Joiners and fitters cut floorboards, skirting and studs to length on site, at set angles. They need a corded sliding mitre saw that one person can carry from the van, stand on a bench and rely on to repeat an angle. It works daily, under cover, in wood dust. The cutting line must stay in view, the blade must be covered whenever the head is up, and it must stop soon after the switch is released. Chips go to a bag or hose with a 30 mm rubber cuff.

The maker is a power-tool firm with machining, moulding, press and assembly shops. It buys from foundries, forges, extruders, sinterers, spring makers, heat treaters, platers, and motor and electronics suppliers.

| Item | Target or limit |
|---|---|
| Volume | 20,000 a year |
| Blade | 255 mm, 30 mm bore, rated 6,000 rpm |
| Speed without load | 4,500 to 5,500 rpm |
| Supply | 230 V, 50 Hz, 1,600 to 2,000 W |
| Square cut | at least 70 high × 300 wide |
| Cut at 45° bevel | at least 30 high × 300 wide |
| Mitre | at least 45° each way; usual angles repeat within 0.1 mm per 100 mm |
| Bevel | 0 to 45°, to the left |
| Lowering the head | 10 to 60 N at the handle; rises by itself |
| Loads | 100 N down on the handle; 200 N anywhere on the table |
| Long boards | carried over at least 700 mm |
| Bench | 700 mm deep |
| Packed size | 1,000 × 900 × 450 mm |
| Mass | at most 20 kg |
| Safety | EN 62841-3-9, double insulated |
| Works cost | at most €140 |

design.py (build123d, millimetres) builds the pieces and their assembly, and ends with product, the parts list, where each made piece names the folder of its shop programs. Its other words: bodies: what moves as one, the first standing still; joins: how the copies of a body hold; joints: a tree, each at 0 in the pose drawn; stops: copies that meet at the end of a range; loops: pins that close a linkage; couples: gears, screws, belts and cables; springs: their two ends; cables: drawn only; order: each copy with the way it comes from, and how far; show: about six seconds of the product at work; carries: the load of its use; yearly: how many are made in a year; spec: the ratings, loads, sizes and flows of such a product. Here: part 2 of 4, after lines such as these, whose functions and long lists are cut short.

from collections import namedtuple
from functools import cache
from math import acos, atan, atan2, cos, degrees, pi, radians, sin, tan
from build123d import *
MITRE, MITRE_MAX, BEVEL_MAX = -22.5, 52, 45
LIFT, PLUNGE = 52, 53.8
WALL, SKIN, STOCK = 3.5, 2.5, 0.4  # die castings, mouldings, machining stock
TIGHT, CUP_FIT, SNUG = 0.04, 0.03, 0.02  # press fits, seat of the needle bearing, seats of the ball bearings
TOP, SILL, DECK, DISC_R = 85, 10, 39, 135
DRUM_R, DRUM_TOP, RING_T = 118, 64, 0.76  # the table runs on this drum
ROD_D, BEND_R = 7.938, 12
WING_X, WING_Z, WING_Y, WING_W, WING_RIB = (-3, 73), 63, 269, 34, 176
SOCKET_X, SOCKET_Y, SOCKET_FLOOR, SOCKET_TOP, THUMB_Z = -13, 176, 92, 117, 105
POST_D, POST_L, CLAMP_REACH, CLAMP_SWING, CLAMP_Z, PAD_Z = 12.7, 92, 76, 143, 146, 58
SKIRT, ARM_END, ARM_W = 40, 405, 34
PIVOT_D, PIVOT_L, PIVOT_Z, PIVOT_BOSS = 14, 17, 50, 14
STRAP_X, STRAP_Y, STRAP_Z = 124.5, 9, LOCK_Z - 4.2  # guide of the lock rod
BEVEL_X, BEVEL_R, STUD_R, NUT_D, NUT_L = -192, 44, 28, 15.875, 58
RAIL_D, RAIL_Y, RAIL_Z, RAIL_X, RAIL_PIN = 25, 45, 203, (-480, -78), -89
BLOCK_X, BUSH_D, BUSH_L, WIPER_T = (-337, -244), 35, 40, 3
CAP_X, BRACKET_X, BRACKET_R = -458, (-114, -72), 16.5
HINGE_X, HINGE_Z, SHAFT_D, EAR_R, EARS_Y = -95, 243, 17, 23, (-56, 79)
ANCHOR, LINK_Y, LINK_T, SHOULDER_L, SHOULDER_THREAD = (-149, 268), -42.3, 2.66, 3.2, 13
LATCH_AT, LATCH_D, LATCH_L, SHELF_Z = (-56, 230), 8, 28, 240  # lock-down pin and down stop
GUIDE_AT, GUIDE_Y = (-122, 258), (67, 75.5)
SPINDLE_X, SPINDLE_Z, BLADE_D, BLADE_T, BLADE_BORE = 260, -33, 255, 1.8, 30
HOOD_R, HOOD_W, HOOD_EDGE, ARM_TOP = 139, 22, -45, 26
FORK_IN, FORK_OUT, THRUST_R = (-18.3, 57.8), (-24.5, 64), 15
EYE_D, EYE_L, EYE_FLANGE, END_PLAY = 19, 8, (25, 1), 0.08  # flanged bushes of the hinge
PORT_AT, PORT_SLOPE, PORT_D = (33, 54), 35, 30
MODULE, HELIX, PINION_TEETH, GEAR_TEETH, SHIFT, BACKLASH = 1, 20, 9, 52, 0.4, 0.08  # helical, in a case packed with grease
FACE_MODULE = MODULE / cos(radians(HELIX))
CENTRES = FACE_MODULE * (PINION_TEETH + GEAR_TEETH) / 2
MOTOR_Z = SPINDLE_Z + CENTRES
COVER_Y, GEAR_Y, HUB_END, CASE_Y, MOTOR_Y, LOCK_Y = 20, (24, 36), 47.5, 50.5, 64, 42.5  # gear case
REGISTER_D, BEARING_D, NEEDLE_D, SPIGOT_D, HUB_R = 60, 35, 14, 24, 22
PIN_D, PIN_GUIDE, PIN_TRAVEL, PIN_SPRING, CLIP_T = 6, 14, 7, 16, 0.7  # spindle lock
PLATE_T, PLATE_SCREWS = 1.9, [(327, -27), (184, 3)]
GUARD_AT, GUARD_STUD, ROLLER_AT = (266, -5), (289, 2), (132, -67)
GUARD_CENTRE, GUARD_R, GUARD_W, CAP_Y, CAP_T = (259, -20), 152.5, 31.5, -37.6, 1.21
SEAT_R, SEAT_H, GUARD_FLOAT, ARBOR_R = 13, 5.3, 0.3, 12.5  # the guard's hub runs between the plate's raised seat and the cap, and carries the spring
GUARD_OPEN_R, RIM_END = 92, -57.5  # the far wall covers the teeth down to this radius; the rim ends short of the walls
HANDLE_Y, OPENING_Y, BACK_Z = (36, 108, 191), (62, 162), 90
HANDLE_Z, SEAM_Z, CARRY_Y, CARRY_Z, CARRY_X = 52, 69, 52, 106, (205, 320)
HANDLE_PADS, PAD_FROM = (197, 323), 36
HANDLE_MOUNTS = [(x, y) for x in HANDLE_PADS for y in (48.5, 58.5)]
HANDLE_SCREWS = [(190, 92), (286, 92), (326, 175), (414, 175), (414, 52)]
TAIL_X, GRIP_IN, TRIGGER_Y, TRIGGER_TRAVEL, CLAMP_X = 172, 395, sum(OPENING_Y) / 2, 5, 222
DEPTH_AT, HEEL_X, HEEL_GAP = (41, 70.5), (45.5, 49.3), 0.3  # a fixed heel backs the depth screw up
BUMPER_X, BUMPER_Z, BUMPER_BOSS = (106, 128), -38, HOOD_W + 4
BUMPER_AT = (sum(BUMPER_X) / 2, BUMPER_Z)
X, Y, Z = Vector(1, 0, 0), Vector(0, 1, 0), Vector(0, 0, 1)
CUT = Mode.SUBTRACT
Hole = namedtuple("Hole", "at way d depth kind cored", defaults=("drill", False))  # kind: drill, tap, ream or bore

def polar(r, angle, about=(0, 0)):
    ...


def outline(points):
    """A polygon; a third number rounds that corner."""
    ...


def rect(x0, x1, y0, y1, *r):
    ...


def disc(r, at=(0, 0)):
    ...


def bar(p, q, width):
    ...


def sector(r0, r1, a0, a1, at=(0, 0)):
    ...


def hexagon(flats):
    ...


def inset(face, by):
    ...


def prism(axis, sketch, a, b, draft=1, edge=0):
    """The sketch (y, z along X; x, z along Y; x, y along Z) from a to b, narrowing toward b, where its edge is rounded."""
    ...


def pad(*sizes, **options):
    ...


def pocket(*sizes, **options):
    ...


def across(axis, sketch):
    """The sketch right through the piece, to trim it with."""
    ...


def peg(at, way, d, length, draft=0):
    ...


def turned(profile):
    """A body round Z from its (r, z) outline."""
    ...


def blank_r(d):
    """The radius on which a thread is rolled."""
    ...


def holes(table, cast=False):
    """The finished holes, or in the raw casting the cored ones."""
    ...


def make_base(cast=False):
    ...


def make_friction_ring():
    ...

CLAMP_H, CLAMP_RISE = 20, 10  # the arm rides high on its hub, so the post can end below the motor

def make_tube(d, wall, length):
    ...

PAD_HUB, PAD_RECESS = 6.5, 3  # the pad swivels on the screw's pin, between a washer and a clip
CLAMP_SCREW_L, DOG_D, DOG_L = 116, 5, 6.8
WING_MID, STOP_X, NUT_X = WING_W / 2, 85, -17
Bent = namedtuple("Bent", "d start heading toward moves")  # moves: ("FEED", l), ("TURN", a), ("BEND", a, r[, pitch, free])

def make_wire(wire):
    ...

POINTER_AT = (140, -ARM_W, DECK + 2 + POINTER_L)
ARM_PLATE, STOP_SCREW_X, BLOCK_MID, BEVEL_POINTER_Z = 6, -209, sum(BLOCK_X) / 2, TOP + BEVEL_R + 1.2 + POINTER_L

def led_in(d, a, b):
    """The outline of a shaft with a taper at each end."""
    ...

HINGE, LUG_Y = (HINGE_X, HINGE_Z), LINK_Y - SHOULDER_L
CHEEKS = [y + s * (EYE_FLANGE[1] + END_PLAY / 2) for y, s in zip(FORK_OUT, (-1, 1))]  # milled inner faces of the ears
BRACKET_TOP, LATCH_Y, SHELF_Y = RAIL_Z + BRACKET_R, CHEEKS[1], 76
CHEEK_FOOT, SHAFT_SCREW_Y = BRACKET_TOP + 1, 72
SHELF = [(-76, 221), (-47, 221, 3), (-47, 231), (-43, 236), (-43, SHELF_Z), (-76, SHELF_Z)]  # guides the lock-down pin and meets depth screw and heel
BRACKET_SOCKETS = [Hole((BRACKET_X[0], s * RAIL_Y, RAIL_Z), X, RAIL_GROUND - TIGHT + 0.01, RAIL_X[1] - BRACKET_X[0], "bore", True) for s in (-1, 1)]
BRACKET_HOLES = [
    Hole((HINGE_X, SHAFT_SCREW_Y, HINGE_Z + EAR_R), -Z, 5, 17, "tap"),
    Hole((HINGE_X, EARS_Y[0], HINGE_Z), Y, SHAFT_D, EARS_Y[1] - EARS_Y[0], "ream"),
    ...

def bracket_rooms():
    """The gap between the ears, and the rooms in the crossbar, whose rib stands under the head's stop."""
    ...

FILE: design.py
@cache
def make_hinge_bracket(cast=False):
    x0, x1 = BRACKET_X
    near_y, far_y = EARS_Y
    spokes = disc(20.3, HINGE) - disc(12.5, HINGE) - [bar(polar(30, a, HINGE), polar(-30, a, HINGE), 3) for a in (0, 90)]
    lug = disc(8.5, ANCHOR) + outline([polar(8.5, 82, ANCHOR), polar(8.5, 226, ANCHOR), (x0, 228), HINGE, polar(EAR_R - 1, 82, HINGE)])
    lug_panels = inset(lug, 2.5) - disc(8.5, ANCHOR) - disc(EAR_R + 0.5, HINGE) - bar(ANCHOR, HINGE, 2.5) - (disc(39.5, HINGE) - disc(37, HINGE))
    low = BRACKET_TOP + 1
    corners = Compound([outline([(x, low, 1.5), (x + run, low, 1.2), (x, low + rise, 1.2)]) for x, run, rise in ((x0 + 3.5, 10, 7), (x1 - 3.5, -13, 10))])
    with BuildPart() as bracket:
        for s, outer, foot in zip((-1, 1), EARS_Y, (RAIL_Z + 9, RAIL_Z - 8)):
            section = rect(0, s * RAIL_Y, RAIL_Z - BRACKET_R - 0.5, BRACKET_TOP + 0.5) & outline([(0, RAIL_Z - BRACKET_R - 0.5), (s * RAIL_Y, RAIL_Z - BRACKET_R), (s * RAIL_Y, BRACKET_TOP), (0, BRACKET_TOP + 0.5)])
            add(prism(X, section + disc(BRACKET_R, (s * RAIL_Y, RAIL_Z)), x0, x1 + 1, 0) & across(Z, outline([(x0, 0), (x1 + 0.6, 0), (x1 - 0.1, s * 70), (x0, s * 70)])))
            pad(Y, disc(EAR_R, HINGE) + rect(x0 + 0.5, x1 - 0.5, foot, HINGE_Z), s * 14, outer, 0.8)
        pad(Y, lug, LUG_Y, near_y, 2)
        pad(Y, disc(5.5, ANCHOR), near_y + 1, LUG_Y - SHOULDER_THREAD, 2)
        pad(Y, disc(6, GUIDE_AT) + bar(GUIDE_AT, polar(-21, -29, HINGE), 11), *GUIDE_Y, 0.6)
        pad(Y, outline(SHELF), FORK_OUT[1], SHELF_Y, 0.6)
        pad(Y, rect(LATCH_AT[0] - 7.5, LATCH_AT[0] + 8, LATCH_AT[1] - 7.3, LATCH_AT[1] + 7.3, 3), SHELF_Y - 1, LATCH_Y + LATCH_L, 1)
        pocket(Y, lug_panels, near_y, near_y + 5, 2)
        pocket(Y, spokes, near_y, CHEEKS[0] - 4, 1.5)
        pocket(Y, corners, near_y, CHEEKS[0] - 4.5, 1)
        pocket(Y, rect(x0 + 7, x1 - 7, low - 2.6, low + 0.8), near_y, near_y + 10, 1.5)
        # the far ear is cored round the set screw's boss
        pocket(Y, spokes - rect(HINGE_X - 4.5, HINGE_X + 4.5, HINGE_Z, 300), far_y, LATCH_Y + 4, 1.5)
        pocket(Y, corners, far_y, LATCH_Y + 4, 1)
        for foot, floor in ((RAIL_Z - 4.5, RAIL_Y + BRACKET_R), (RAIL_Z + 8.5, RAIL_Y + BRACKET_R - 2.5)):
            pocket(Y, rect(x0 + 4.5, x1 - 4.5, foot, BRACKET_TOP - 2.5, 2), far_y, floor, 1.5)
        pocket(Y, rect(-72, -65, 225, SHELF_Z - 4, 2), SHELF_Y, LATCH_Y + 4, 1.5)
        for inner, outer in zip(FORK_OUT, EARS_Y):
            pocket(Y, disc(SHAFT_D / 2 - STOCK, HINGE), outer, inner, 1.5)
        add(bracket_rooms(), mode=CUT)
        if not cast:
            pocket(Z, rect(-130, -30, *CHEEKS), CHEEK_FOOT, 300, 0)
        holes(BRACKET_SOCKETS + BRACKET_HOLES, cast)
    return bracket.part


GUIDE_T, GUIDE_L = 1.52, 17
CORD_GUIDE = [(-6, -7, 5), (GUIDE_L + 7, -7, 6), (GUIDE_L + 7, 7, 6), (-6, 7, 5)]
GUIDE_HOLES = [(4.4, (0, 0)), (6, (GUIDE_L, 0))]


@cache
def make_cord_guide():  # a cable tie through its eye holds the cord; the tie is not drawn
    with BuildPart() as guide:
        pad(Z, outline(CORD_GUIDE) - [disc(d / 2, at) for d, at in GUIDE_HOLES], 0, GUIDE_T, 0)
    return guide.part


PIN_L, PIN_HEAD = PIN_SPRING + PIN_GUIDE + CLIP_T + PIN_TRAVEL - 0.8, (13, 3)
PIN_GROOVE = -PIN_SPRING - PIN_GUIDE


@cache
def make_lock_pin():
    r, (head, high) = PIN_D / 2 - 0.03, PIN_HEAD
    with BuildPart() as pin:
        add(turned([(0, -PIN_L), (r, -PIN_L), (r, 0), (head / 2, 0), (head / 2, high, 1), (0, high)]))
        pocket(Z, disc(4) - disc(2.5), PIN_GROOVE - CLIP_T - 0.05, PIN_GROOVE, 0)
    return pin.part


LATCH_HEAD, LATCH_NECK, LATCH_TIP = (16, 4), 5.6, -LATCH_L - PIN_TRAVEL
LATCH_GROOVES = [(-23, -12.5), (-11, -9)]  # for the keeper, and for the O-ring 5.5 x 1.5 that holds the pin where it is put


@cache
def make_transport_pin():
    r, (head, high) = LATCH_D / 2 - 0.03, LATCH_HEAD
    with BuildPart() as pin:
        add(turned([(0, LATCH_TIP), (r - 0.5, LATCH_TIP), (r, LATCH_TIP + 0.8), (r, 0), (head / 2, 0), (head / 2, high, 1), (0, high)]))
        for groove in LATCH_GROOVES:
            pocket(Z, disc(LATCH_D) - disc(LATCH_NECK / 2), *groove, 0)
    return pin.part


SHOULDER_D, SHOULDER_HEAD = 8, (13, 3.5)


@cache
def make_shoulder_screw():
    """The shoulder seats on z = 0."""
    (head, high), r = SHOULDER_HEAD, SHOULDER_D / 2
    with BuildPart() as screw_:
        add(turned([(0, -SHOULDER_THREAD), (3, -SHOULDER_THREAD), (3, -1), (blank_r(6), -1), (blank_r(6), 0), (r, 0), (r, SHOULDER_L), (head / 2, SHOULDER_L), (head / 2, SHOULDER_L + high, 2), (0, SHOULDER_L + high)]))
        pocket(Z, hexagon(4), SHOULDER_L + high - 3, SHOULDER_L + high, 0)
    return screw_.part


LINK_STUD = tuple(Vector(GUARD_STUD).rotate(Axis.Z, LIFT) + Vector(HINGE))[:2]
SLOT_ANGLE, SLOT_L, SLOT_W = 35.3, 70, SHOULDER_D + 0.2
SLOT_END = polar(-SLOT_L, SLOT_ANGLE, LINK_STUD)
LINK = [(-163.5, 261, 10), (-142.5, 254, 10), (-114, 318, 12), (-3, 398, 40), (*polar(9, SLOT_ANGLE - 90, SLOT_END), 40),
        *[(*polar(9 * 2 ** 0.5, SLOT_ANGLE + a, LINK_STUD), 8.5) for a in (-45, 45)], (-1, 428, 60), (-135, 339, 12)]
LINK_PANEL, PANEL_H = [(-139, 301, 4), (-129, 298, 4), (-119, 322, 16), (-11, 400, 4), (-19, 409, 4), (-130, 333, 6)], 1.2
PANEL_GROW = LINK_T * tan(radians(35 / 2))


def link_panel(grow):
    return prism(Z, inset(outline(LINK_PANEL), -grow), 0, PANEL_H, 55)


@cache
def make_link():
    with BuildPart() as link:
        pad(Z, outline(LINK) - disc(SLOT_W / 2, ANCHOR) - bar(SLOT_END, LINK_STUD, SLOT_W) - disc(SLOT_W / 2, SLOT_END) - disc(SLOT_W / 2, LINK_STUD), 0, LINK_T, 0)
        add(Pos(0, 0, LINK_T) * link_panel(PANEL_GROW))
        add(link_panel(0), mode=CUT)
    return link.part


# The head spring: one leg on the bracket's crossbar, the other under the arm's roof; silicon-chrome wire, for 1,140 MPa when lowered
COIL_R, COIL_WIRE, COIL_PITCH, COIL_Y, COIL_TURNS, PRELOAD, SPRING_ROOF = 19.5, 5.9, 6.05, -14.6, 11, 96, 22.5
SLEEVE_Y = FORK_OUT[0] + EYE_L + 0.25
SPRING_SLEEVE, SHAFT_BORE = (30, 6.3, FORK_OUT[1] - EYE_L - 0.25 - SLEEVE_Y), 13.46  # diameter, wall, length
SHAFT_OUTLINE = led_in(SHAFT_D - 0.02, *EARS_Y)  # slides in, and a set screw holds it
FIRST_LEG, LAST_LEG = 178.35, LIFT + 0.1
LEG_WAY, LEG_INWARD, LEG_L = X.rotate(Axis.Y, -FIRST_LEG), X.rotate(Axis.Y, 90 - FIRST_LEG), 27
HEAD_SPRING = Bent(COIL_WIRE, Y * COIL_Y - LEG_INWARD * COIL_R - LEG_WAY * LEG_L, LEG_WAY, LEG_INWARD,
                   [("FEED", LEG_L), ("BEND", COIL_TURNS * 360 + FIRST_LEG - LAST_LEG, COIL_R, COIL_PITCH, -PRELOAD), ("FEED", 38)])


@cache
def make_hinge_shaft():
    with BuildPart() as shaft:
        add(turned([(SHAFT_BORE / 2, EARS_Y[0]), *SHAFT_OUTLINE, (SHAFT_BORE / 2, EARS_Y[1])]))
    return shaft.part


@cache
def make_head_spring():
    return make_wire(HEAD_SPRING)


# ---------------------------------------------------------------- head

SPINDLE, MOTOR = (SPINDLE_X, SPINDLE_Z), (SPINDLE_X, MOTOR_Z)
PORT, PORT_SCREWS = Pos(PORT_AT[0], 0, PORT_AT[1]) * Rot(0, PORT_SLOPE, 0), [(93, s * 16) for s in (-1, 1)]
COVER_SCREWS = [polar(38, a) for a in (-25, 40, 140, 205)]
MOTOR_SCREWS = [polar(56, a) for a in (-10, 45, 135, 190)]
GATE_Z = SPINDLE_Z + HOOD_R + 0.3
LOCK_X = SPINDLE_X + HUB_R + PIN_TRAVEL + CLIP_T
LATCH_SEAT = Vector(LATCH_AT) - Vector(HINGE)  # the head locks down level, short of its stop
DIP = radians(PLUNGE - LIFT)
HEEL_Z = (SHELF_Z + HEEL_GAP - HINGE_Z + HEEL_X[1] * sin(DIP)) / cos(DIP)
HEAD_SEATS = [
    Hole((SPINDLE_X, COVER_Y, SPINDLE_Z), Y, REGISTER_D, 3.5, "bore"),
    Hole((SPINDLE_X, CASE_Y, SPINDLE_Z), Y, NEEDLE_D - CUP_FIT, 10.5, "bore", True),
    Hole((SPINDLE_X, CASE_Y, MOTOR_Z), Y, SPIGOT_D, MOTOR_Y + STOCK - CASE_Y, "bore", True),
]
DEPTH_THREAD = Hole((*DEPTH_AT, 24), -Z, 6, 12, "tap")
HEAD_HOLES = [
    Hole((0, FORK_OUT[0], 0), Y, EYE_D - SNUG, FORK_OUT[1] - FORK_OUT[0], "ream"),
    *[Hole((SPINDLE_X + x, COVER_Y, SPINDLE_Z + z), Y, 5, 10, "tap", True) for x, z in COVER_SCREWS],
    *[Hole((SPINDLE_X + x, MOTOR_Y + STOCK, MOTOR_Z + z), -Y, 5, 15, "tap", True) for x, z in MOTOR_SCREWS],
    *[Hole((x, -HOOD_W, z), Y, 5, 11, "tap") for x, z in PLATE_SCREWS],
    *[Hole((x, y, HANDLE_Z), -Z, 5, 11, "tap") for x, y in HANDLE_MOUNTS],
    *[Hole((x, y, ARM_TOP), -Z, 4, 8, "tap") for x, y in PORT_SCREWS],
    DEPTH_THREAD,
    Hole((LOCK_X + PIN_GUIDE + 0.5, LOCK_Y, SPINDLE_Z), -X, PIN_D + 0.1, PIN_GUIDE + 1),
    Hole((LATCH_SEAT.X, FORK_OUT[1], LATCH_SEAT.Y), -Y, LATCH_D + 0.4, 9),
    Hole((BUMPER_AT[0], BUMPER_BOSS, BUMPER_AT[1]), -Y, 5, 9, "tap"),
]


def cover_plan(grow):
    return disc(32 + grow) + disc(15.5 + grow, (0, CENTRES)) + [disc(5.5 + grow, p) + bar((0, 0), p, 11 + 2 * grow) for p in COVER_SCREWS]


def gear_room():
    """Cored through the window from the blade's side."""
    room = disc(REGISTER_D / 2 - STOCK) + disc(13.2, (0, CENTRES))
    with BuildPart() as core:
        pad(Y, cover_plan(1.5), -HOOD_W, COVER_Y, 1)
        pad(Y, room, COVER_Y, CASE_Y, 1)
        pad(Y, rect(20, LOCK_X - SPINDLE_X + 0.4, -7, 7), COVER_Y, CASE_Y - 0.5, 1)
    return Pos(SPINDLE_X, 0, SPINDLE_Z) * core.part


def blade_room():
    """Blade, chip duct and spring room, all open below."""
    r, low = HOOD_R - WALL, -90
    walls = prism(Z, rect(0, 500, -19, 19), low, 120, 0.55)
    hood = disc(r, SPINDLE) + outline([polar(r, 2, SPINDLE), polar(r, 178, SPINDLE), (SPINDLE_X - r - 2, low), (SPINDLE_X + r + 2, low)])
    with BuildPart() as core:
        add(walls & across(Y, hood & rect(0, 500, low, 200)))
        fillet([e for e in core.edges() if abs(e.center().Y) > 10 and e.center().Z > low + 1], 8)
        for x, z in PLATE_SCREWS:  # ribs that take the plate's screws
            pocket(Z, rect(x - 3.8, x + 3.8, -30, -14.2), z - 6, 120, -0.52)
        add(walls & across(Y, outline([(49, low), (140, low), (140, -9), (124, -9), (92, SPRING_ROOF), (50.2, SPRING_ROOF)])))
        for x in (BUMPER_X[0] - 1.8, BUMPER_X[1] + 1.8):  # ribs that the bumper sits between
            pocket(Z, Compound([rect(x - 1.5, x + 1.5, s * 13.5, s * 30) for s in (-1, 1)]), HOOD_EDGE + 1, 120, -0.52)
        pad(Z, rect(53, 88, -11, 11, 8), SPRING_ROOF - 1, ARM_TOP + 1, 2)  # opens into the dust port
        spring = outline([(-60, low), (45.2, low), (44, SPRING_ROOF), (18, SPRING_ROOF), (17, 40), (-60, 40)])
        add(prism(Z, rect(-70, 60, FORK_IN[0] - 0.8, FORK_IN[1] + 0.8), low, 50, 0.55) & across(Y, spring))
    return core.part

@cache
def make_head(cast=False):
    stock = STOCK * cast
    arm = outline([(0, -21.8), (33, -20, 20), (74, HOOD_EDGE, 8), (200, HOOD_EDGE), (200, ARM_TOP), (20, ARM_TOP), (0, 21.8)]) + disc(22)
    side = arm + (disc(HOOD_R, SPINDLE) & outline([(100, HOOD_EDGE), (300, HOOD_EDGE), (420, -41), (420, 200), (100, 200)]))
    tail = [tuple(Vector(p).rotate(Axis.Z, -LIFT))[:2] for p in ((0, 0), (-3, BRACKET_TOP - HINGE_Z + 0.25), (-18, BRACKET_TOP - HINGE_Z + 0.1), (-20, -8))]
    bevel = Plane((SPINDLE_X, 0, SPINDLE_Z), x_dir=X, z_dir=-Y) * turned([(HOOD_R - 15, HOOD_W), (HOOD_R + 1, HOOD_W - 5.5), (HOOD_R + 1, HOOD_W + 1), (HOOD_R - 15, HOOD_W + 1)])
    facets = Compound([sector(100, 150, a, b, SPINDLE) for a, b in ((-8, 14), (29, 39), (54, 65), (72, 114), (125, 138), (142, 153))])
    triangle = outline([(99, 22.5), (132.5, 22.5, 1), (124, -3, 1)]) - bar((104, 11), (132, 11), 2.5)
    label = sector(97, 124, 71, 110, SPINDLE)
    arrow = outline([(337, 21), (348, 21), (358, -1), (365, 2), (355, -20), (348, 2)])
    chevrons = [outline([(x, -21), (x - 6, -14), (x - 13, -14), (x - 7, -21), (x - 13, -28), (x - 6, -28)]) for x in (173, 159, 145)]
    with BuildPart() as head:
        pad(Y, side, 0, -HOOD_W)
        pad(Y, side, 0, HOOD_W)
        add([*(prism(Y, facets, -30, -10, 2) & bevel).solids(), mirror(bevel, Plane.XZ, mode=Mode.PRIVATE) - across(Y, rect(0, 200, -99, ARM_TOP + 1))], mode=CUT)
        pocket(Y, Compound([label, *chevrons]), -HOOD_W - 1, -HOOD_W + 0.6, 10)
        pad(Y, arrow, -HOOD_W + 1, -HOOD_W - 0.8, 10)
        pad(Y, disc(21), -HOOD_W + 1, FORK_OUT[0] + 1)
        pad(Y, inset(arm & rect(-30, 50.5, -40, 40), 0.45), HOOD_W - 1, FORK_OUT[1] - 1, 0.6)
        for s, inner, outer in zip((-1, 1), FORK_IN, FORK_OUT):
            pad(Y, disc(THRUST_R), outer - s * 2, outer + s * stock, 3)  # milled seat of the bush's flange
            pad(Y, outline(tail), inner - s, outer - s, 0.6)  # upper stop
        pad(Y, rect(DEPTH_AT[0] - 6.5, HEEL_X[1], 15.5, 23.2) + rect(*HEEL_X, HEEL_Z, 16), FORK_OUT[1] - 2, DEPTH_AT[1] + 6.5, 0.6)
        pad(Y, disc(5.5, BUMPER_AT), HOOD_W - 1, BUMPER_BOSS, 2)
        for s in (-1, 1):
            pad(Y, outline([(29, -18), (47, -47), (51, -47), (51, -18)]), 0, s * 19.5)  # back of the chip duct
            pad(Y, rect(SPINDLE_X - 17, SPINDLE_X + 17, GATE_Z - 3, GATE_Z), 0, s * 5.5, 0.6)  # land for the die's gate
            pocket(Y, triangle, s * HOOD_W, s * 2, 1.5)
        # gear case and motor seat
        gear = Pos(SPINDLE_X, 0, SPINDLE_Z)
        add(gear * prism(Y, cover_plan(3.5), 17, 24))
        add(gear * prism(Y, disc(33.3) + disc(16.9, (0, CENTRES)) + rect(20, LOCK_X - SPINDLE_X + 5, -12, 10), HOOD_W, CASE_Y + WALL))
        pad(Y, rect(LOCK_X + PIN_GUIDE - 4.5, LOCK_X + PIN_GUIDE + 0.35, SPINDLE_Z - 10, SPINDLE_Z + 10), HOOD_W - 1, LOCK_Y + 7)  # second guide of the lock pin
        add(gear * prism(Y, disc(20) + [disc(5.2, p) + bar((0, 0), p, 8) for p in COVER_SCREWS], HOOD_W, 34, 2))
        pad(Y, disc(10.8, SPINDLE), CASE_Y + 1, MOTOR_Y - 0.5, 2)
        pad(Y, disc(16, MOTOR), CASE_Y + 1, MOTOR_Y + stock, 2)
        seat = sector(48, 52, -18, 198) + [disc(4.8, p) + bar((0, 0), p, 6) - disc(49) for p in MOTOR_SCREWS]
        add(Pos(SPINDLE_X, 0, MOTOR_Z) * prism(Y, seat, HOOD_W - 1, MOTOR_Y + STOCK, 0.6))
        pad(Y, Compound([rect(x - 7, x + 7, HANDLE_Z - 8.3, HANDLE_Z + 0.7) for x in HANDLE_PADS]), HOOD_W - 1, MOTOR_Y - 0.5, 0.6)
        for x in (x + s * 5.2 for x in HANDLE_PADS for s in (-1, 1)):  # gussets under the handle pads
            add(prism(Y, rect(x - 1.7, x + 1.7, HANDLE_Z - 24, HANDLE_Z - 7), HOOD_W - 1, 60, 0.6) & across(X, outline([(20, HANDLE_Z), (20, HANDLE_Z - 23), (59, HANDLE_Z - 7), (59, HANDLE_Z)])))
        if not cast:
            pocket(Y, disc(70, MOTOR), MOTOR_Y, MOTOR_Y + 1, 0)
            pocket(Z, Compound([rect(x - 8, x + 8, PAD_FROM, 70) + disc(7.94, (x, PAD_FROM)) for x in HANDLE_PADS]), HANDLE_Z, HANDLE_Z + 2, 0)
        add([blade_room(), gear_room()], mode=CUT)
        pocket(Y, rect(210, 310, -60, 19.5, 12), -HOOD_W - 1, -16, 2)
        if cast:
            pocket(Y, disc(EYE_D / 2 - STOCK), FORK_OUT[0] - stock, 0, 1)
            pocket(Y, disc(EYE_D / 2 - STOCK), FORK_OUT[1] + stock, 40, 1)
        holes(HEAD_SEATS + HEAD_HOLES, cast)
    return head.part


def port_core():
    """The bore of the dust port and the roof that it sits on; x runs down the bore."""
    roof = [prism(Y, rect(20, 130, -20, ARM_TOP), 0, s * 30) for s in (-1, 1)]
    return peg((0, 0, 0), X, PORT_D - 5, 80, -0.7) + PORT.inverse() * (roof[0] + roof[1])


PORT_HOLES = [Hole((PORT.inverse() * Pos(x, y, ARM_TOP + 4)).position, (-Z).rotate(Axis.Y, -PORT_SLOPE), 4.5, 7) for x, y in PORT_SCREWS]


@cache
def make_dust_port(cast=False):
    r = PORT_D / 2
    ridges = [(r + dr, z + dz) for z in (0, 5, 10) for dr, dz in ((0, 0), (1, 0.6), (1, 2.4), (0, 3))]
    with BuildPart() as port:
        add(Rot(0, 90, 0) * turned([(0, 0), *ridges, (r, 15), (r + 1.5, 16), (r + 1.5, 38), (r + 0.5, 74), (0, 74)]))
        for s in (-1, 1):
            add(PORT.inverse() * prism(Y, rect(37, 100, ARM_TOP - 1, ARM_TOP + SKIN), 0, s * 21))
            add(PORT.inverse() * prism(Y, outline([(37, ARM_TOP + 1), (37, 35), (48, ARM_TOP + 1)]), 0, s * 1.5))
        add(port_core(), mode=CUT)
        holes(PORT_HOLES, cast)
    return port.part


COVER_FLANGE, COVER_FRONT = 4, 7.5
COVER_SEAT, COVER_GROOVE = Hole((0, COVER_Y + 3, 0), -Y, BEARING_D - SNUG, 13, "bore", True), (37, 1.6)  # groove for DIN 472 35


@cache
def make_bearing_cover(cast=False):
    stock = STOCK * cast
    with BuildPart() as cover:
        pad(Y, cover_plan(0), COVER_Y + stock, COVER_Y - COVER_FLANGE, 2)
        pad(Y, disc(21.5), COVER_Y - 1, COVER_FRONT, 3)
        pad(Y, disc(REGISTER_D / 2 - 0.01 + stock), COVER_Y, COVER_Y + 3, 2 * cast)
        pocket(Y, disc(26.5) - disc(21), COVER_Y + 3, COVER_Y - 0.5, 5)
        pocket(Y, disc(15.2), COVER_Y - 10, COVER_FRONT, 3)
        pocket(Y, Compound([disc(2.85, p) for p in COVER_SCREWS]), COVER_Y - COVER_FLANGE, COVER_Y + 1, 2)
        holes([COVER_SEAT], cast)
        if not cast:
            pocket(Y, disc(COVER_GROOVE[0] / 2), COVER_Y, COVER_Y + COVER_GROOVE[1], 0)
    return cover.part


# Spindle, gear, flanges and blade are built round Z, which is the head's y
NOSE_D, NOSE_FLATS, NOSE_END, COLLAR, KEY_W, KEY_Z, FLANGE_D = 16, 13, -5.5, (6, 10), 5, (24, 44), 54
SPINDLE_STEPS = [(NOSE_D - 0.06, NOSE_END, COLLAR[0]), (22, *COLLAR), (17, COLLAR[1], COVER_Y - 0.2), (16, COVER_Y - 0.2, CASE_Y - 0.7), (10, CASE_Y - 0.7, CASE_Y + 9.5)]
CIRCLIP_GROOVE, RELIEF = (15.2, HUB_END, HUB_END + 1.1), (15.2, COLLAR[0] - 0.9, COLLAR[0])
SPINDLE_THREAD = Hole((0, 0, NOSE_END), Z, 8, 18, "tap")


def key_plan():
    return rect(KEY_Z[0] + KEY_W / 2, KEY_Z[1] - KEY_W / 2, -KEY_W / 2, KEY_W / 2) + [disc(KEY_W / 2, (z, 0)) for z in (KEY_Z[0] + KEY_W / 2, KEY_Z[1] - KEY_W / 2)]


@cache
def make_spindle():
    with BuildPart() as spindle:
        add([peg((0, 0, a), Z, d, b - a) for d, a, b in SPINDLE_STEPS])
        pocket(Z, disc(9) - disc(CIRCLIP_GROOVE[0] / 2), *CIRCLIP_GROOVE[1:], 0)
        pocket(Z, rect(-10, 10, -10, 10) - rect(-11, 11, -NOSE_FLATS / 2 + 0.04, NOSE_FLATS / 2 - 0.04), NOSE_END, COLLAR[0], 0)
        pocket(Z, disc(9) - disc(RELIEF[0] / 2), *RELIEF[1:], 0)
        add(make_key(), mode=CUT)
        holes([SPINDLE_THREAD])
    return spindle.part


@cache
def make_key():
    return prism(X, Rot(0, 0, 90) * key_plan(), 5, 10, 0)


def involute(teeth, shift, backlash):
    """A gear's outline across its axis, with a tooth on +X."""
    pitch, pressure = FACE_MODULE * teeth / 2, atan(tan(radians(20)) / cos(radians(HELIX)))
    base, tip, root = pitch * cos(pressure), pitch + MODULE * (1 + shift), pitch - MODULE * (1.25 - shift)
    roll = lambda r: degrees(tan(acos(min(1, base / r))) - acos(min(1, base / r)))
    half = degrees((FACE_MODULE * pi / 2 + 2 * shift * MODULE * tan(pressure) - backlash) / 2 / pitch) + roll(pitch)
    radii, edges = (root, (root + tip) / 2, tip), []
    for a in (360 * k / teeth for k in range(teeth)):
        up, down = ([polar(r, a + s * (half - roll(r))) for r in radii] for s in (-1, 1))
        edges += [Edge.make_three_point_arc(*up), Edge.make_line(up[2], down[2]), Edge.make_three_point_arc(*down[::-1]),
                  Edge.make_line(down[0], polar(root, a + 360 / teeth - half + roll(root)))]
    return Face(Wire(edges))


def helical(teeth, shift, backlash, hand, a, b):
    """Teeth from a to b along Z; hand is 1 for right and -1 for left."""
    twist = hand * degrees(tan(radians(HELIX)) / (FACE_MODULE * teeth / 2))
    face = Pos(0, 0, a) * Rot(0, 0, twist * (a - GEAR_Y[0])) * involute(teeth, shift, backlash)
    return Solid.extrude_linear_with_rotation(face, (0, 0, a), (0, 0, b - a), twist * (b - a))


GEAR_OD, KEYWAY_W, KEYWAY_TO, NECK_R = FACE_MODULE * GEAR_TEETH + MODULE * (2 - 2 * SHIFT), KEY_W + 0.06, 10.3, 11.3
GEAR_HOLES = [Hole((HUB_R, 0, LOCK_Y), -X, PIN_D + 0.5, 7.5)]


@cache
def make_gear():
    with BuildPart() as gear:
        add(helical(GEAR_TEETH, -SHIFT, BACKLASH, 1, *GEAR_Y))
        pad(Z, disc(NECK_R), COVER_Y, GEAR_Y[0], 0)
        pad(Z, disc(HUB_R), GEAR_Y[1], HUB_END, 0)
        pocket(Z, disc(8) + rect(0, KEYWAY_TO, -KEYWAY_W / 2, KEYWAY_W / 2), COVER_Y, HUB_END, 0)
        holes(GEAR_HOLES)
    return gear.part


FLANGE_T = COLLAR[0] - BLADE_T / 2
FLANGE_BORE = [polar(NOSE_D / 2 + 0.02, side + degrees(pi / 2 - acos(NOSE_FLATS / NOSE_D)) * k / 5) for side in (0, 180) for k in range(-5, 6)]


def flange_profile(inner):
    """z = 0 lies on the blade; the inner flange has the pilot for the blade's 30 bore."""
    pilot_ = [(BLADE_BORE / 2 - 0.02, -1.6), (BLADE_BORE / 2 - 0.02, 0)] if inner else []
    return [*pilot_, (FLANGE_D / 2, 0), (FLANGE_D / 2, 3), (16, FLANGE_T)]


@cache
def make_flange(inner):
    rim = flange_profile(inner)
    with BuildPart() as flange:
        add(turned([(0, rim[0][1]), *rim, (0, FLANGE_T)]))
        pocket(Z, outline(FLANGE_BORE), -2, FLANGE_T, 0)
    return flange.part


GUARD_PLATE = [(326, 33, 5), (336, -33, 5), (315, -34, 2), (292, -35, 2), (291, -48, 2), (263, -61, 10), (188, -44, 2), (189, -6, 2), (176, -3, 5),
               (178, 9, 4), (190, 15, 5), (206, 36, 20), (246, 43, 100), (287, 42, 100)]
PLATE_HOLES, PLATE_SLOT, GUARD_BORE = [(5.4, p) for p in PLATE_SCREWS], ((219, -15), (226, -4.5), 5), 6.2
SEAT_GROW = PLATE_T * tan(radians(35 / 2))


def plate_seat(grow):
    """Raised for the guard's hub; the nut lies in its hollow, so the plate swings clear for a blade change."""
    return prism(Z, disc(SEAT_R + grow + SEAT_H * tan(radians(55)), GUARD_AT), 0, SEAT_H, 55)


@cache
def make_guard_plate():
    with BuildPart() as plate:
        p, q, width = PLATE_SLOT
        pad(Z, outline(GUARD_PLATE) - [disc(d / 2, at) for d, at in (*PLATE_HOLES, (width, p), (width, q))] - bar(p, q, width), 0, PLATE_T, 0)
        add(Pos(0, 0, PLATE_T) * plate_seat(SEAT_GROW))
        add(plate_seat(0), mode=CUT)
        pocket(Z, disc(GUARD_BORE / 2, GUARD_AT), 0, 10, 0)
    return plate.part


GUARD_HOLES = [Hole((x, LINK_Y, z), Y, 6, SHOULDER_THREAD + 2.8, "tap", True) for x, z in (GUARD_STUD, ROLLER_AT)]
GUARD_EDGE = [(420, -32), (365, -34), (341, -21), (296, 10), (266, 10), (237, 4), (195, -55), (117, -53.4, 6), (100, -63)]
SEAT_Y = -HOOD_W - PLATE_T - SEAT_H


def guard_channel():
    """The room between the guard's walls; it opens upward."""
    span = disc(GUARD_R - SKIN, GUARD_CENTRE) + rect(GUARD_CENTRE[0] - GUARD_R + SKIN, GUARD_CENTRE[0] + GUARD_R - SKIN, GUARD_CENTRE[1], 60)
    room = prism(Z, rect(0, 500, -29.8, 29.8), 60, -180, 0.52) & across(Y, span + rect(100, 125, RIM_END, 60) & rect(0, 500, -200, 60))
    return room + prism(Y, rect(GUARD_AT[0] - 15, GUARD_AT[0] + 15, GUARD_AT[1] - 15, 59), 0, SEAT_Y - GUARD_FLOAT / 2, 0)  # a square land behind the hub


@cache
def make_lower_guard(cast=False):
    below = outline([*GUARD_EDGE, (100, -200), (420, -200)])
    rim = disc(GUARD_R, GUARD_CENTRE) + [sector(GUARD_R - 1, GUARD_R + 1.2, a - 3.5, a + 3.5, GUARD_CENTRE) for a in range(-162, -10, 12)]
    ribs = [bar(polar(28, a, GUARD_AT), polar(r, a, GUARD_AT), 1.6) for a, r in ((-58, 104), (-88, 110), (-118, 112), (-144, 87))]
    ribs += [sector(86.2, 87.8, -144, -22, GUARD_AT), disc(28.8, GUARD_AT) - disc(27.2, GUARD_AT)]
    marks = [outline([polar(r, a + da, GUARD_AT) for r, da in ((110, 0), (116, -5), (117, -17), (124, -21), (122, -3))]) for a in (-32, -68, -94, -120)]
    with BuildPart() as guard:
        pad(Y, (rim & below) + disc(29.5, GUARD_AT), 0, -GUARD_W, 0.8)
        pad(Y, (rim & below) - disc(GUARD_OPEN_R, GUARD_AT), 0, GUARD_W, 0.8)
        add(guard_channel(), mode=CUT)
        pad(Y, ribs[0] + ribs[1:], -GUARD_W + 0.5, -GUARD_W - 2, 3)
        pocket(Y, Compound(marks), -GUARD_W - 1, -GUARD_W + 0.6, 5)
        pad(Y, disc(ARBOR_R, GUARD_AT), -GUARD_W + 0.5, CAP_Y + GUARD_FLOAT / 2)
        pocket(Y, disc(ARBOR_R - 2, GUARD_AT) - disc(8.2, GUARD_AT), CAP_Y, -GUARD_W, 1)
        pad(Y, Compound([disc(5.5, GUARD_STUD), disc(6.2, ROLLER_AT)]), -GUARD_W + 0.5, LINK_Y)
        pocket(Y, disc(6.17, GUARD_AT), CAP_Y, -25, 0.5)
        pocket(Y, disc(5.6, PLATE_SCREWS[0]), -GUARD_W - 3, -25, 2)  # reaches the plate's screw
        holes(GUARD_HOLES, cast)
    return guard.part


GUARD_BUSH = (12, 2.9, SEAT_Y - CAP_Y)  # diameter, wall, length

# The guard spring lies on the hub: one leg is hooked on the link's boss, the other bent up through the hub cap
GUARD_COIL_R, HOOK_R, HOOK = 15, 6.1, 55
STUD_OFF = Vector(GUARD_STUD) - Vector(GUARD_AT)
HOOK_AT = (GUARD_COIL_R + HOOK_R, (STUD_OFF.length ** 2 - (GUARD_COIL_R + HOOK_R) ** 2) ** 0.5)
GUARD_LEG = degrees(atan2(STUD_OFF.Y, STUD_OFF.X) - atan2(HOOK_AT[1], HOOK_AT[0]))
GUARD_SPRING = Bent(1.2, Vector(*polar(HOOK_R, 180 - HOOK, HOOK_AT), 0.7) + Y.rotate(Axis.Z, -HOOK), -Y.rotate(Axis.Z, -HOOK), X.rotate(Axis.Z, -HOOK),
                    [("FEED", 1), ("BEND", HOOK, HOOK_R), ("FEED", HOOK_AT[1]), ("TURN", 180), ("BEND", 3 * 360, GUARD_COIL_R, -1.3, -40),
                     ("FEED", 1), ("TURN", -90), ("BEND", 90, 2), ("FEED", 2)])
CAP_R, HUB_CAP_HOLES = 18, [(GUARD_BORE, (0, 0)), (1.8, (GUARD_COIL_R, -3))]


@cache
def make_guard_spring():
    return make_wire(GUARD_SPRING)


@cache
def make_hub_cap():
    with BuildPart() as cap:
        pad(Z, disc(CAP_R) - [disc(d / 2, at) for d, at in HUB_CAP_HOLES], 0, CAP_T, 0)
    return cap.part


@cache
def make_roller():
    with BuildPart() as roller:
        add(turned([(4.15, 0), (13, 0), (12.85, 6, 1.2), (7.2, 6), (7, 2.9), (4.15, 2.9)]))
        pocket(Z, disc(11) - disc(9), 0, 3.8, 3)
    return roller.part


BUMPER_W = 18.35


@cache
def make_bumper():
    """It sits between the hood's ribs, on a screw that is tight in the hood's wall."""
    with BuildPart() as bumper:
        pad(Y, rect(*BUMPER_X, RIM_END + 0.1, BUMPER_Z + 8, 2), BUMPER_W, -BUMPER_W, 0.5)
        pocket(Y, disc(2.85, BUMPER_AT), BUMPER_W, -BUMPER_W, 0.5)
    return bumper.part


HOUSING_R, HOUSING_Y, HOUSING_EAR = 48.5, (MOTOR_Y + 3, 192), 4
STACK_Y, STACK_D, ROTOR_D, FAN_D, BAFFLE_Y, BRUSH_Y, BRUSH_X = (100, 155), 82, 49, 68, (86, 87.5), 168, 42
LEAD_HOLE = (SPINDLE_X, 94)  # the leads come in behind the motor's baffle, away from the fan
HOUSING_HOLES = [Hole((0, LEAD_HOLE[1], HOUSING_R), -Z, 9, 5), *[Hole((s * HOUSING_R, BRUSH_Y, 0), -s * X, 16.5, 7) for s in (-1, 1)]]


def housing_windows():
    """Air leaves at the fan."""
    return [Rot(0, a, 0) * prism(Y, rect(-4, 4, 43, 51), HOUSING_Y[0], BAFFLE_Y[0], 2) for a in (66, 78, 125, 140, 155, 205, 220, 235, 282, 294)]


@cache
def make_motor_housing(cast=False):
    y0, y1 = HOUSING_Y
    with BuildPart() as housing:
        pad(Y, disc(HOUSING_R), y0, y1, 1, 10)
        pad(Y, disc(HOUSING_R - 1) + [disc(5.5, p) + bar((0, 0), p, 11) for p in MOTOR_SCREWS], y0, y0 + HOUSING_EAR, 2)
        ribs = prism(Y, Compound([bar(polar(STACK_D / 2 + 0.6, a), polar(HOUSING_R, a), 1.5) for a in (45, 135, 225, 315)]), STACK_Y[0] + 2, y1, -0.5)  # seat of the field
        add(prism(Y, disc(HOUSING_R - SKIN), y0, y1 - SKIN, 1, 7.5) - ribs, mode=CUT)
        pocket(Y, Compound([rect(x - 1.8, x + 1.8, -h, h, 1.2) for x in range(-28, 29, 7) for h in [(34 ** 2 - x * x) ** 0.5 - 3]]), y1, y1 - SKIN, 3)
        pocket(Y, Compound([disc(2.85, p) for p in MOTOR_SCREWS]), y0 + HOUSING_EAR, y0, 2)
        add(housing_windows(), mode=CUT)
        holes(HOUSING_HOLES, cast)
    return housing.part


CARRY_SOLES, CROWN_X, CROWN_R, LOOP_X = (99, CARRY_Z + 0.5), 297, 490, (305, 431)
SWITCH = (405, 425, 32, 9)  # x from and to, half width, half height
BUTTON_AT, BUTTON_D, BUTTON_TOP, BUTTON_TRAVEL = (413, TRIGGER_Y - 22), 12, 93, 3  # lock-off of the switch

def handle_body(w, side):
    """The outside of the upper (1) or lower (-1) shell, or with a wall w its room."""
    (inner, back, outer), (x0, x1) = HANDLE_Y, LOOP_X
    front = [(x1 - w, inner + w, 24 - w), (x1 - w, outer - w, 26 - w), (x0 + w, outer - w, 22 - w)]
    rear = [(x0 + w, back - w, 14 + w), (TAIL_X + w, back - w, 14 - w), (TAIL_X + w, inner + w, 9 - w)]
    opening = rect(347 - w, GRIP_IN + w, OPENING_Y[0] - w, OPENING_Y[1] + w, 12 + w)
    if side < 0:
        return prism(Z, outline(front + rear) - opening, SEAM_Z, HANDLE_Z + w, 3, 7 - w)
    with BuildPart() as body:
        add(prism(Z, outline([*front, (x0 + w, inner + w, 14 - w)]) - opening, SEAM_Z, CARRY_Z + 5, 3) & across(Y, disc(CROWN_R - w, (CROWN_X, CARRY_Z - CROWN_R))))
        fillet(body.faces().sort_by(SortBy.AREA).filter_by(lambda f: f.center().Z > 85 and f.geom_type == GeomType.CYLINDER and f.area > 5000).edges(), 10.5 - w)
        pad(Z, outline([(340, inner + w), (340, 140), (x0 + w, 140), *rear]), SEAM_Z, BACK_Z - w, 3, 7 - w)  # low, for the fingers under the carry handle
        for x, z in zip(CARRY_X, CARRY_SOLES):
            pad(Z, rect(x - 13 + w, x + 13 - w, CARRY_Y - 14 + w, CARRY_Y + 14 - w, 6 - w), 80, z - w, 3)
    return body.part


def handle_windows(side):
    """Half of the trigger's slot and of the cord sleeve's hole."""
    return [prism(Z, rect(GRIP_IN - 1, GRIP_IN + 4, TRIGGER_Y - 24.6, TRIGGER_Y + 24.6), SEAM_Z, SEAM_Z + side * 8.5, 1),
            peg((TAIL_X - 1, CARRY_Y, SEAM_Z), X, 13, 5) & across(Y, rect(0, 500, SEAM_Z, SEAM_Z + side * 20))]


def button_hole():
    return prism(Z, disc(BUTTON_D / 2 + 0.5, BUTTON_AT), BUTTON_TOP - 10, BUTTON_TOP + 2, 1)


CLAMP_SCREWS = [(CLAMP_X, CARRY_Y + s * 8.5) for s in (-1, 1)]


@cache
def make_handle(side):
    x0, x1, wide, high = SWITCH
    far = CARRY_Z + 2 if side > 0 else HANDLE_Z
    with BuildPart() as shell:
        add(handle_body(0, side))
        add(handle_body(SKIN, side), mode=CUT)
        cradle = [prism(Z, rect(400, 430, TRIGGER_Y + s * (wide - 2), TRIGGER_Y + s * (wide + 2)), SEAM_Z, far, -0.6) for s in (-1, 1)]
        bosses = [prism(Z, disc(6.4 if side > 0 else 4, p), SEAM_Z, far, -0.8) for p in HANDLE_SCREWS]
        well = prism(Z, rect(312.5, 332, 30, 66) - rect(314, 330.5, 20, 64.5), SEAM_Z, far, -0.6)  # walls the front screws into the head off from the wiring
        inside = handle_body(1, side)
        add([piece & inside for piece in (*cradle, *bosses, well)])
        pocket(Z, rect(x0 - 0.12, x1 + 0.12, TRIGGER_Y - wide - 0.12, TRIGGER_Y + wide + 0.12), SEAM_Z, SEAM_Z + side * high, 0.6)
        pocket(Z, rect(x0 + 3, x1 - 3, TRIGGER_Y - wide - 3, TRIGGER_Y + wide + 3), SEAM_Z, SEAM_Z + side * 5, 2)  # for terminals and leads
        add(handle_windows(side), mode=CUT)
        if side > 0:
            add(button_hole(), mode=CUT)
            pocket(Z, Compound([disc(4.2, p) for p in HANDLE_SCREWS]), SEAM_Z + 3, far, -0.8)
            pocket(Z, Compound([disc(2.25, p) for p in HANDLE_SCREWS]), SEAM_Z, SEAM_Z + 3, -1)
            for x, z in zip(CARRY_X, CARRY_SOLES):
                pocket(Z, disc(2.25, (x, CARRY_Y)), z - SKIN, z, -1)
        else:
            pad(Z, Compound([disc(3.5, p) for p in CLAMP_SCREWS]) + rect(CLAMP_X - 1, CLAMP_X + 1, CARRY_Y - 8, CARRY_Y + 8), HANDLE_Z + 1, SEAM_Z - 4, 0.8)
            for x in (HANDLE_PADS[0] - 7.5, HANDLE_PADS[0] + 7.5):  # ribs beside the rear screws, over which the cord still has its sheath
                add(prism(Z, rect(x - 0.8, x + 0.8, 30, 80), HANDLE_Z + 1, SEAM_Z - 5.5, 0.6) & inside)
            pad(Z, disc(6.3, LEAD_HOLE), HANDLE_Z + 1, MOTOR_Z + HOUSING_R - 0.1)  # shrouds the leads down to the motor housing
            pocket(Z, disc(4.5, LEAD_HOLE), MOTOR_Z + HOUSING_R - 1, HANDLE_Z + SKIN, 1)
            pocket(Z, Compound([disc(1.7, p) for p in HANDLE_SCREWS]), SEAM_Z, HANDLE_Z + 2.5, 0.6)
            pocket(Z, Compound([disc(1.4, p) for p in CLAMP_SCREWS]), SEAM_Z - 4, HANDLE_Z + 2.5, 0.6)
            pocket(Z, Compound([disc(2.7, p) for p in HANDLE_MOUNTS]), HANDLE_Z, HANDLE_Z + SKIN, 1)
    return shell.part


@cache
def make_cord_clamp():
    with BuildPart() as clamp:
        pad(Z, rect(-4.5, 4.5, -13, 13, 4) - [disc(1.9, (0, y - CARRY_Y)) for _, y in CLAMP_SCREWS], 0, 3, 2)
    return clamp.part


TRIGGER_X = (383, 400)


@cache
def make_trigger():
    back, rim = TRIGGER_X
    with BuildPart() as trigger:
        pad(X, rect(-24, 24, -8, 8, 4), rim - 1, back, 1, 3)
        pad(X, rect(-27, 27, -8.2, 8.2, 3), rim, rim - 2, 2)
        pocket(X, rect(-22, 22, -6, 6, 2) - rect(-6, 6, -7, 7), rim, back + 2, 1)
        pocket(X, rect(-4, 4, -4, 4), rim, back + 2, 0.5)
    return trigger.part


def carry_cores():
    """Each leg is hollow round a screw boss."""
    cores = []
    for x, z in zip(CARRY_X, CARRY_SOLES):
        cores += [*prism(Z, rect(x - 7, x + 7, -7.5, 8, 1.5) - disc(3.8, (x, 0)) - rect(x - 8, x + 8, -1, 1), z - 1, z + 13.5, 1.5).solids(), peg((x, 0, z - 1), Z, 3.5, 15.5, 0.6)]
    return cores


@cache
def make_carry_handle():
    rear, front = CARRY_SOLES
    arch = outline([(195, rear), (215, rear), (216, 129, 9), (262, 124, 150), (307, 130, 8), (311, front), (331, front), (323, 143, 17), (197, 143, 17)])
    room = inset(arch, 4) - [rect(x - 25, x + 25, 90, z + 17) for x, z in zip(CARRY_X, CARRY_SOLES)] - [rect(x - 1, x + 1, 100, 150) for x in (235, 262, 289)]
    with BuildPart() as carry:
        pad(Y, arch, 0, -11, 0.6, 4.5)
        pad(Y, arch, 0, 11, 0.6, 2)
        pocket(Y, room, 11, -8, 0.8)  # cored from the far side
        add(carry_cores(), mode=CUT)
    return carry.part


# ---------------------------------------------------------------- bought parts, modelled simply

HEADS = {"ISO4762": {6: (10, 6)}, "ISO7045": {4: (8, 3.1), 5: (9.5, 3.7)}, "ISO7380": {6: (10.5, 3.3)}, "TAPPING": {3.5: (6.6, 2.9), 4.2: (8, 3.5)},
         "ISO10642": {3: (6.72, 1.86), 4: (8.96, 2.48)}, "ISO4017": {6: (10, 4), 8: (13, 5.3)}}


@cache
def screw(standard, d, length):
    with BuildPart() as part:
        add(peg((0, 0, 0), -Z, d, length))
        head, high = HEADS.get(standard, {}).get(d, (0, 0))
        if standard == "ISO4017":
            pad(Z, hexagon(head), 0, high, 0)
        elif standard == "ISO10642":
            add(turned([(0, 0), (head / 2, 0), (d / 2, -high), (0, -high)]))
        elif head:
            add(turned([(0, 0), (head / 2, 0), (head / 2, high, 0.6 if standard == "ISO4762" else high * 0.6), (0, high)]))
        top = 0 if standard == "ISO10642" else high
        if standard in ("ISO7045", "TAPPING"):
            pocket(Z, rect(-d / 2, d / 2, -0.45, 0.45) + rect(-0.45, 0.45, -d / 2, d / 2), top - 2, top, 0)
        elif standard not in ("ISO4017", "ROD"):
            pocket(Z, hexagon(d * (0.8 if standard == "ISO4762" else 0.62 if head else 0.5)), top - d / 2, top, 0)
    return part.part


def ring(bore, outside, high):
    return make_tube(outside, (outside - bore) / 2, high)


@cache
def nut(d, flats, high):
    return prism(Z, hexagon(flats) - disc(d / 2), 0, high, 0)


@cache
def clip(bore, outside, thick):
    return prism(Z, disc(outside / 2) - disc(bore / 2) - rect(0, 20, -0.4 * bore, 0.4 * bore), 0, thick, 0)


@cache
def wing_screw():
    wings = prism(Y, outline([(-4, 1), (4, 1), (11.5, 8, 2), (8, 12, 2), (0, 6), (-8, 12, 2), (-11.5, 8, 2)]), -1, 1, 0)
    return peg((0, 0, 0), -Z, 6, 30) + peg((0, 0, 0), Z, 10.5, 6, 10) + wings


@cache
def blade():
    teeth = [polar(BLADE_D / 2 - dr, 9 * k + da) for k in range(40) for dr, da in ((0, 0), (8, -0.7), (9, 1.5), (4, 3))]
    return prism(Z, outline(teeth) - disc(BLADE_BORE / 2), -BLADE_T / 2, BLADE_T / 2, 0)


@cache
def blade_bolt():
    return peg((0, 0, 0), -Z, 8, 16) + peg((0, 0, 0), Z, 24, 2.5) + prism(Z, hexagon(13), 2, 7.5, 0)


STRUTS = [(s * 37, 0) for s in (-1, 1)]
BRUSH_THREADS = [Hole((s * BRUSH_X, BRUSH_Y, 0), -s * X, 12, 8) for s in (-1, 1)]


@cache
def motor_frame():
    """End shields, struts, fan baffle and brush holders."""
    with BuildPart() as frame:
        pad(Y, disc(46) + [disc(5.5, p) + bar((0, 0), p, 11) for p in MOTOR_SCREWS] - [disc(2.75, p) for p in MOTOR_SCREWS], MOTOR_Y, HOUSING_Y[0], 0)
        pad(Y, disc(SPIGOT_D / 2), CASE_Y + 1, MOTOR_Y, 0)
        pad(Y, Compound([disc(2.5, p) for p in STRUTS]), HOUSING_Y[0], STACK_Y[1], 0)
        pad(Y, disc(45.3) - disc(27), *BAFFLE_Y, 0)
        pad(Y, disc(40) - disc(34), STACK_Y[1], 186, 0)
        pad(Y, rect(-35, 35, -12, 12), 180, 186, 0)
        add([peg(h.at, h.way, 16, BRUSH_X - 14.5) for h in BRUSH_THREADS])
        holes(BRUSH_THREADS)
        pocket(Y, disc(5.03), CASE_Y, 187, 0)
    return frame.part


@cache
def motor_field():
    return prism(Y, disc(STACK_D / 2) - disc(ROTOR_D / 2 + 0.5) - [disc(2.5, p) for p in STRUTS], *STACK_Y, 0)


@cache
def motor_armature():
    """Pinion, shaft, fan, rotor and commutator."""
    with BuildPart() as armature:
        add(helical(PINION_TEETH, SHIFT, 0, -1, GEAR_Y[0] - 0.5, GEAR_Y[1] + 2))
        for d, a, b in ((10, GEAR_Y[1] + 2, 186), (FAN_D, 69, 71), (ROTOR_D, *STACK_Y), (28, BRUSH_Y - 8, BRUSH_Y + 8)):
            pad(Z, disc(d / 2), a, b, 0)
        pad(Z, Compound([bar(polar(14, a), polar(FAN_D / 2 - 1, a), 1.5) for a in range(0, 360, 40)]), 71, 85, 0)
    return armature.part


@cache
def brush_cap():
    return peg((0, 0, 0), -Z, 12, 6) + peg((0, 0, 0), Z, 16, 6) - prism(Z, rect(-6, 6, -0.8, 0.8), 4, 6, 0)


@cache
def hinge_bush():
    """The flange bears on z = 0."""
    (flange, thick), bore = EYE_FLANGE, SHAFT_D / 2 + 0.01
    return turned([(bore, -EYE_L), (EYE_D / 2, -EYE_L), (EYE_D / 2, 0), (flange / 2, 0), (flange / 2, thick), (bore, thick)])


@cache
def switch_body():
    x0, x1, wide, high = SWITCH
    sockets = [prism(X, rect(-3.95, 3.95, -3.95, 3.95), x0, x0 + 4 + TRIGGER_TRAVEL, 0), peg((BUTTON_AT[0], BUTTON_AT[1] - TRIGGER_Y, high), -Z, BUTTON_D + 0.08, 4 + BUTTON_TRAVEL)]
    return prism(X, rect(-wide, wide, -high, high), x0, x1, 0) - sockets


@cache
def switch_plunger():
    return prism(X, rect(-3.91, 3.91, -3.91, 3.91), TRIGGER_X[0] + 2, SWITCH[0] + 4, 0)


CORD_D = 8


@cache
def cord_sleeve():
    return turned([(4, -6), (8.5, -6), (8.5, -3), (6.5, -3), (6.5, 0), (8.5, 0), (8, 4), (5.5, 62), (4, 62)])


@cache
def cord_clip():
    return prism(X, disc(5, (12, 5)) + rect(-5, 12, 0, 1) - disc(4, (12, 5)), -4.5, 4.5, 0) - peg((0, 0, -1), Z, 4.4, 3)


@cache
def plug():
    return turned([(0, 0), (6, 0), (8, 18), (18, 30), (18, 48), (0, 48)]) + [peg((s * 9.5, 0, 48), Z, 4.8, 19) for s in (-1, 1)]


COIL = dict(wire=0.8, outer=8.4, active_coils=6, free_length=23, fitted_length=PIN_SPRING)

# ---------------------------------------------------------------- places

TABLE = Rot(0, 0, MITRE)
HEAD = TABLE * Pos(HINGE_X, 0, HINGE_Z) * Rot(0, -LIFT, 0)
ARBOR = HEAD * Pos(SPINDLE_X, 0, SPINDLE_Z) * Rot(-90, 0, 0)
DRIVE = HEAD * Pos(SPINDLE_X, 0, MOTOR_Z)
CLAMP = Pos(SOCKET_X, SOCKET_Y, CLAMP_Z) * Rot(0, 0, CLAMP_SWING)
HUB = HEAD * Pos(GUARD_AT[0], 0, GUARD_AT[1]) * Rot(90, 0, 0)


def facing(at, way, x=None):
    """Puts a piece's z along way."""
    return Location(Plane(at, x_dir=x, z_dir=way))


def near(y):
    """Lays a flat piece in x and z, with its z toward the viewer."""
    return Pos(0, y, 0) * Rot(90, 0, 0)


ROD_TIP, STUD_END = DRUM_R + 0.12, BEVEL_X + 17
LEVER_X, PLATE_Y = BEVEL_X - ARM_PLATE - 2 - NUT_L, -HOOD_W - PLATE_T
DEPTH_TOP = 45 + (SHELF_Z - 0.03 - HINGE_Z + (DEPTH_AT[0] + 3) * sin(DIP)) / cos(DIP)
THUMBS = [*[facing((SOCKET_X - POST_D / 2 - 20, s * SOCKET_Y, THUMB_Z), -X) for s in (-1, 1)], CLAMP * facing((0, POST_D / 2 + 20, CLAMP_H / 2), Y),
          TABLE * facing((BLOCK_MID, RAIL_Y + RAIL_D / 2 + 20, RAIL_Z), Y)]
LOCK_PIN, LATCH = HEAD * facing((LOCK_X - PIN_GROOVE, LOCK_Y, SPINDLE_Z), X, Y), TABLE * facing((LATCH_AT[0], LATCH_Y - LATCH_TIP, LATCH_AT[1]), Y, -Z)
WING_SCREWS = [facing((WING_X[0] - ROD_D / 2 - 30, s * (WING_Y + WING_MID), WING_Z), -X, Y) for s in (-1, 1)]
STOPS = [Pos(STOP_X, s * (WING_Y + WING_MID), TOP - WING_MID * tan(radians(0.5))) * Rot(-s * 0.5, 0, 0) for s in (-1, 1)]
PIVOTS = [facing((0, 0, PIVOT_Z), -Z), TABLE * facing((BEVEL_X, 0, TOP), -X)]
POINTERS = [TABLE * facing((POINTER_AT[0], -ARM_W + 0.3, POINTER_AT[2]), -Y, X) * Rot(-1, 0, 0), TABLE * facing((BEVEL_X, 0, BEVEL_POINTER_Z), X, Y)]
WIPERS = [TABLE * Pos(BLOCK_X[1], 0, 0) * Location(Plane.YZ), TABLE * facing((BLOCK_X[0], 0, 0), -X, -Y)]
GUIDE = TABLE * Pos(GUIDE_AT[0], GUIDE_Y[1], GUIDE_AT[1]) * Rot(0, -112, 0) * Rot(-90, 0, 0)
STRAP_AT = TABLE * facing((STRAP_X, 0, STRAP_Z), -Z, X)
CLAMP_SCREW = CLAMP * Pos(CLAMP_REACH, 0, PAD_Z + PAD_HUB + 1 + CLAMP_SCREW_L - CLAMP_Z)
PLUG_AT = Vector(-130, 330, 18)
coil = make_tube(COIL["outer"], COIL["wire"], PIN_SPRING)

if __name__ == "__main__":
    assembly = Compound(children=[
        Location() * make_base(),  # Base-1
        Pos(0, 0, DRUM_TOP) * make_friction_ring(),  # Friction ring-1
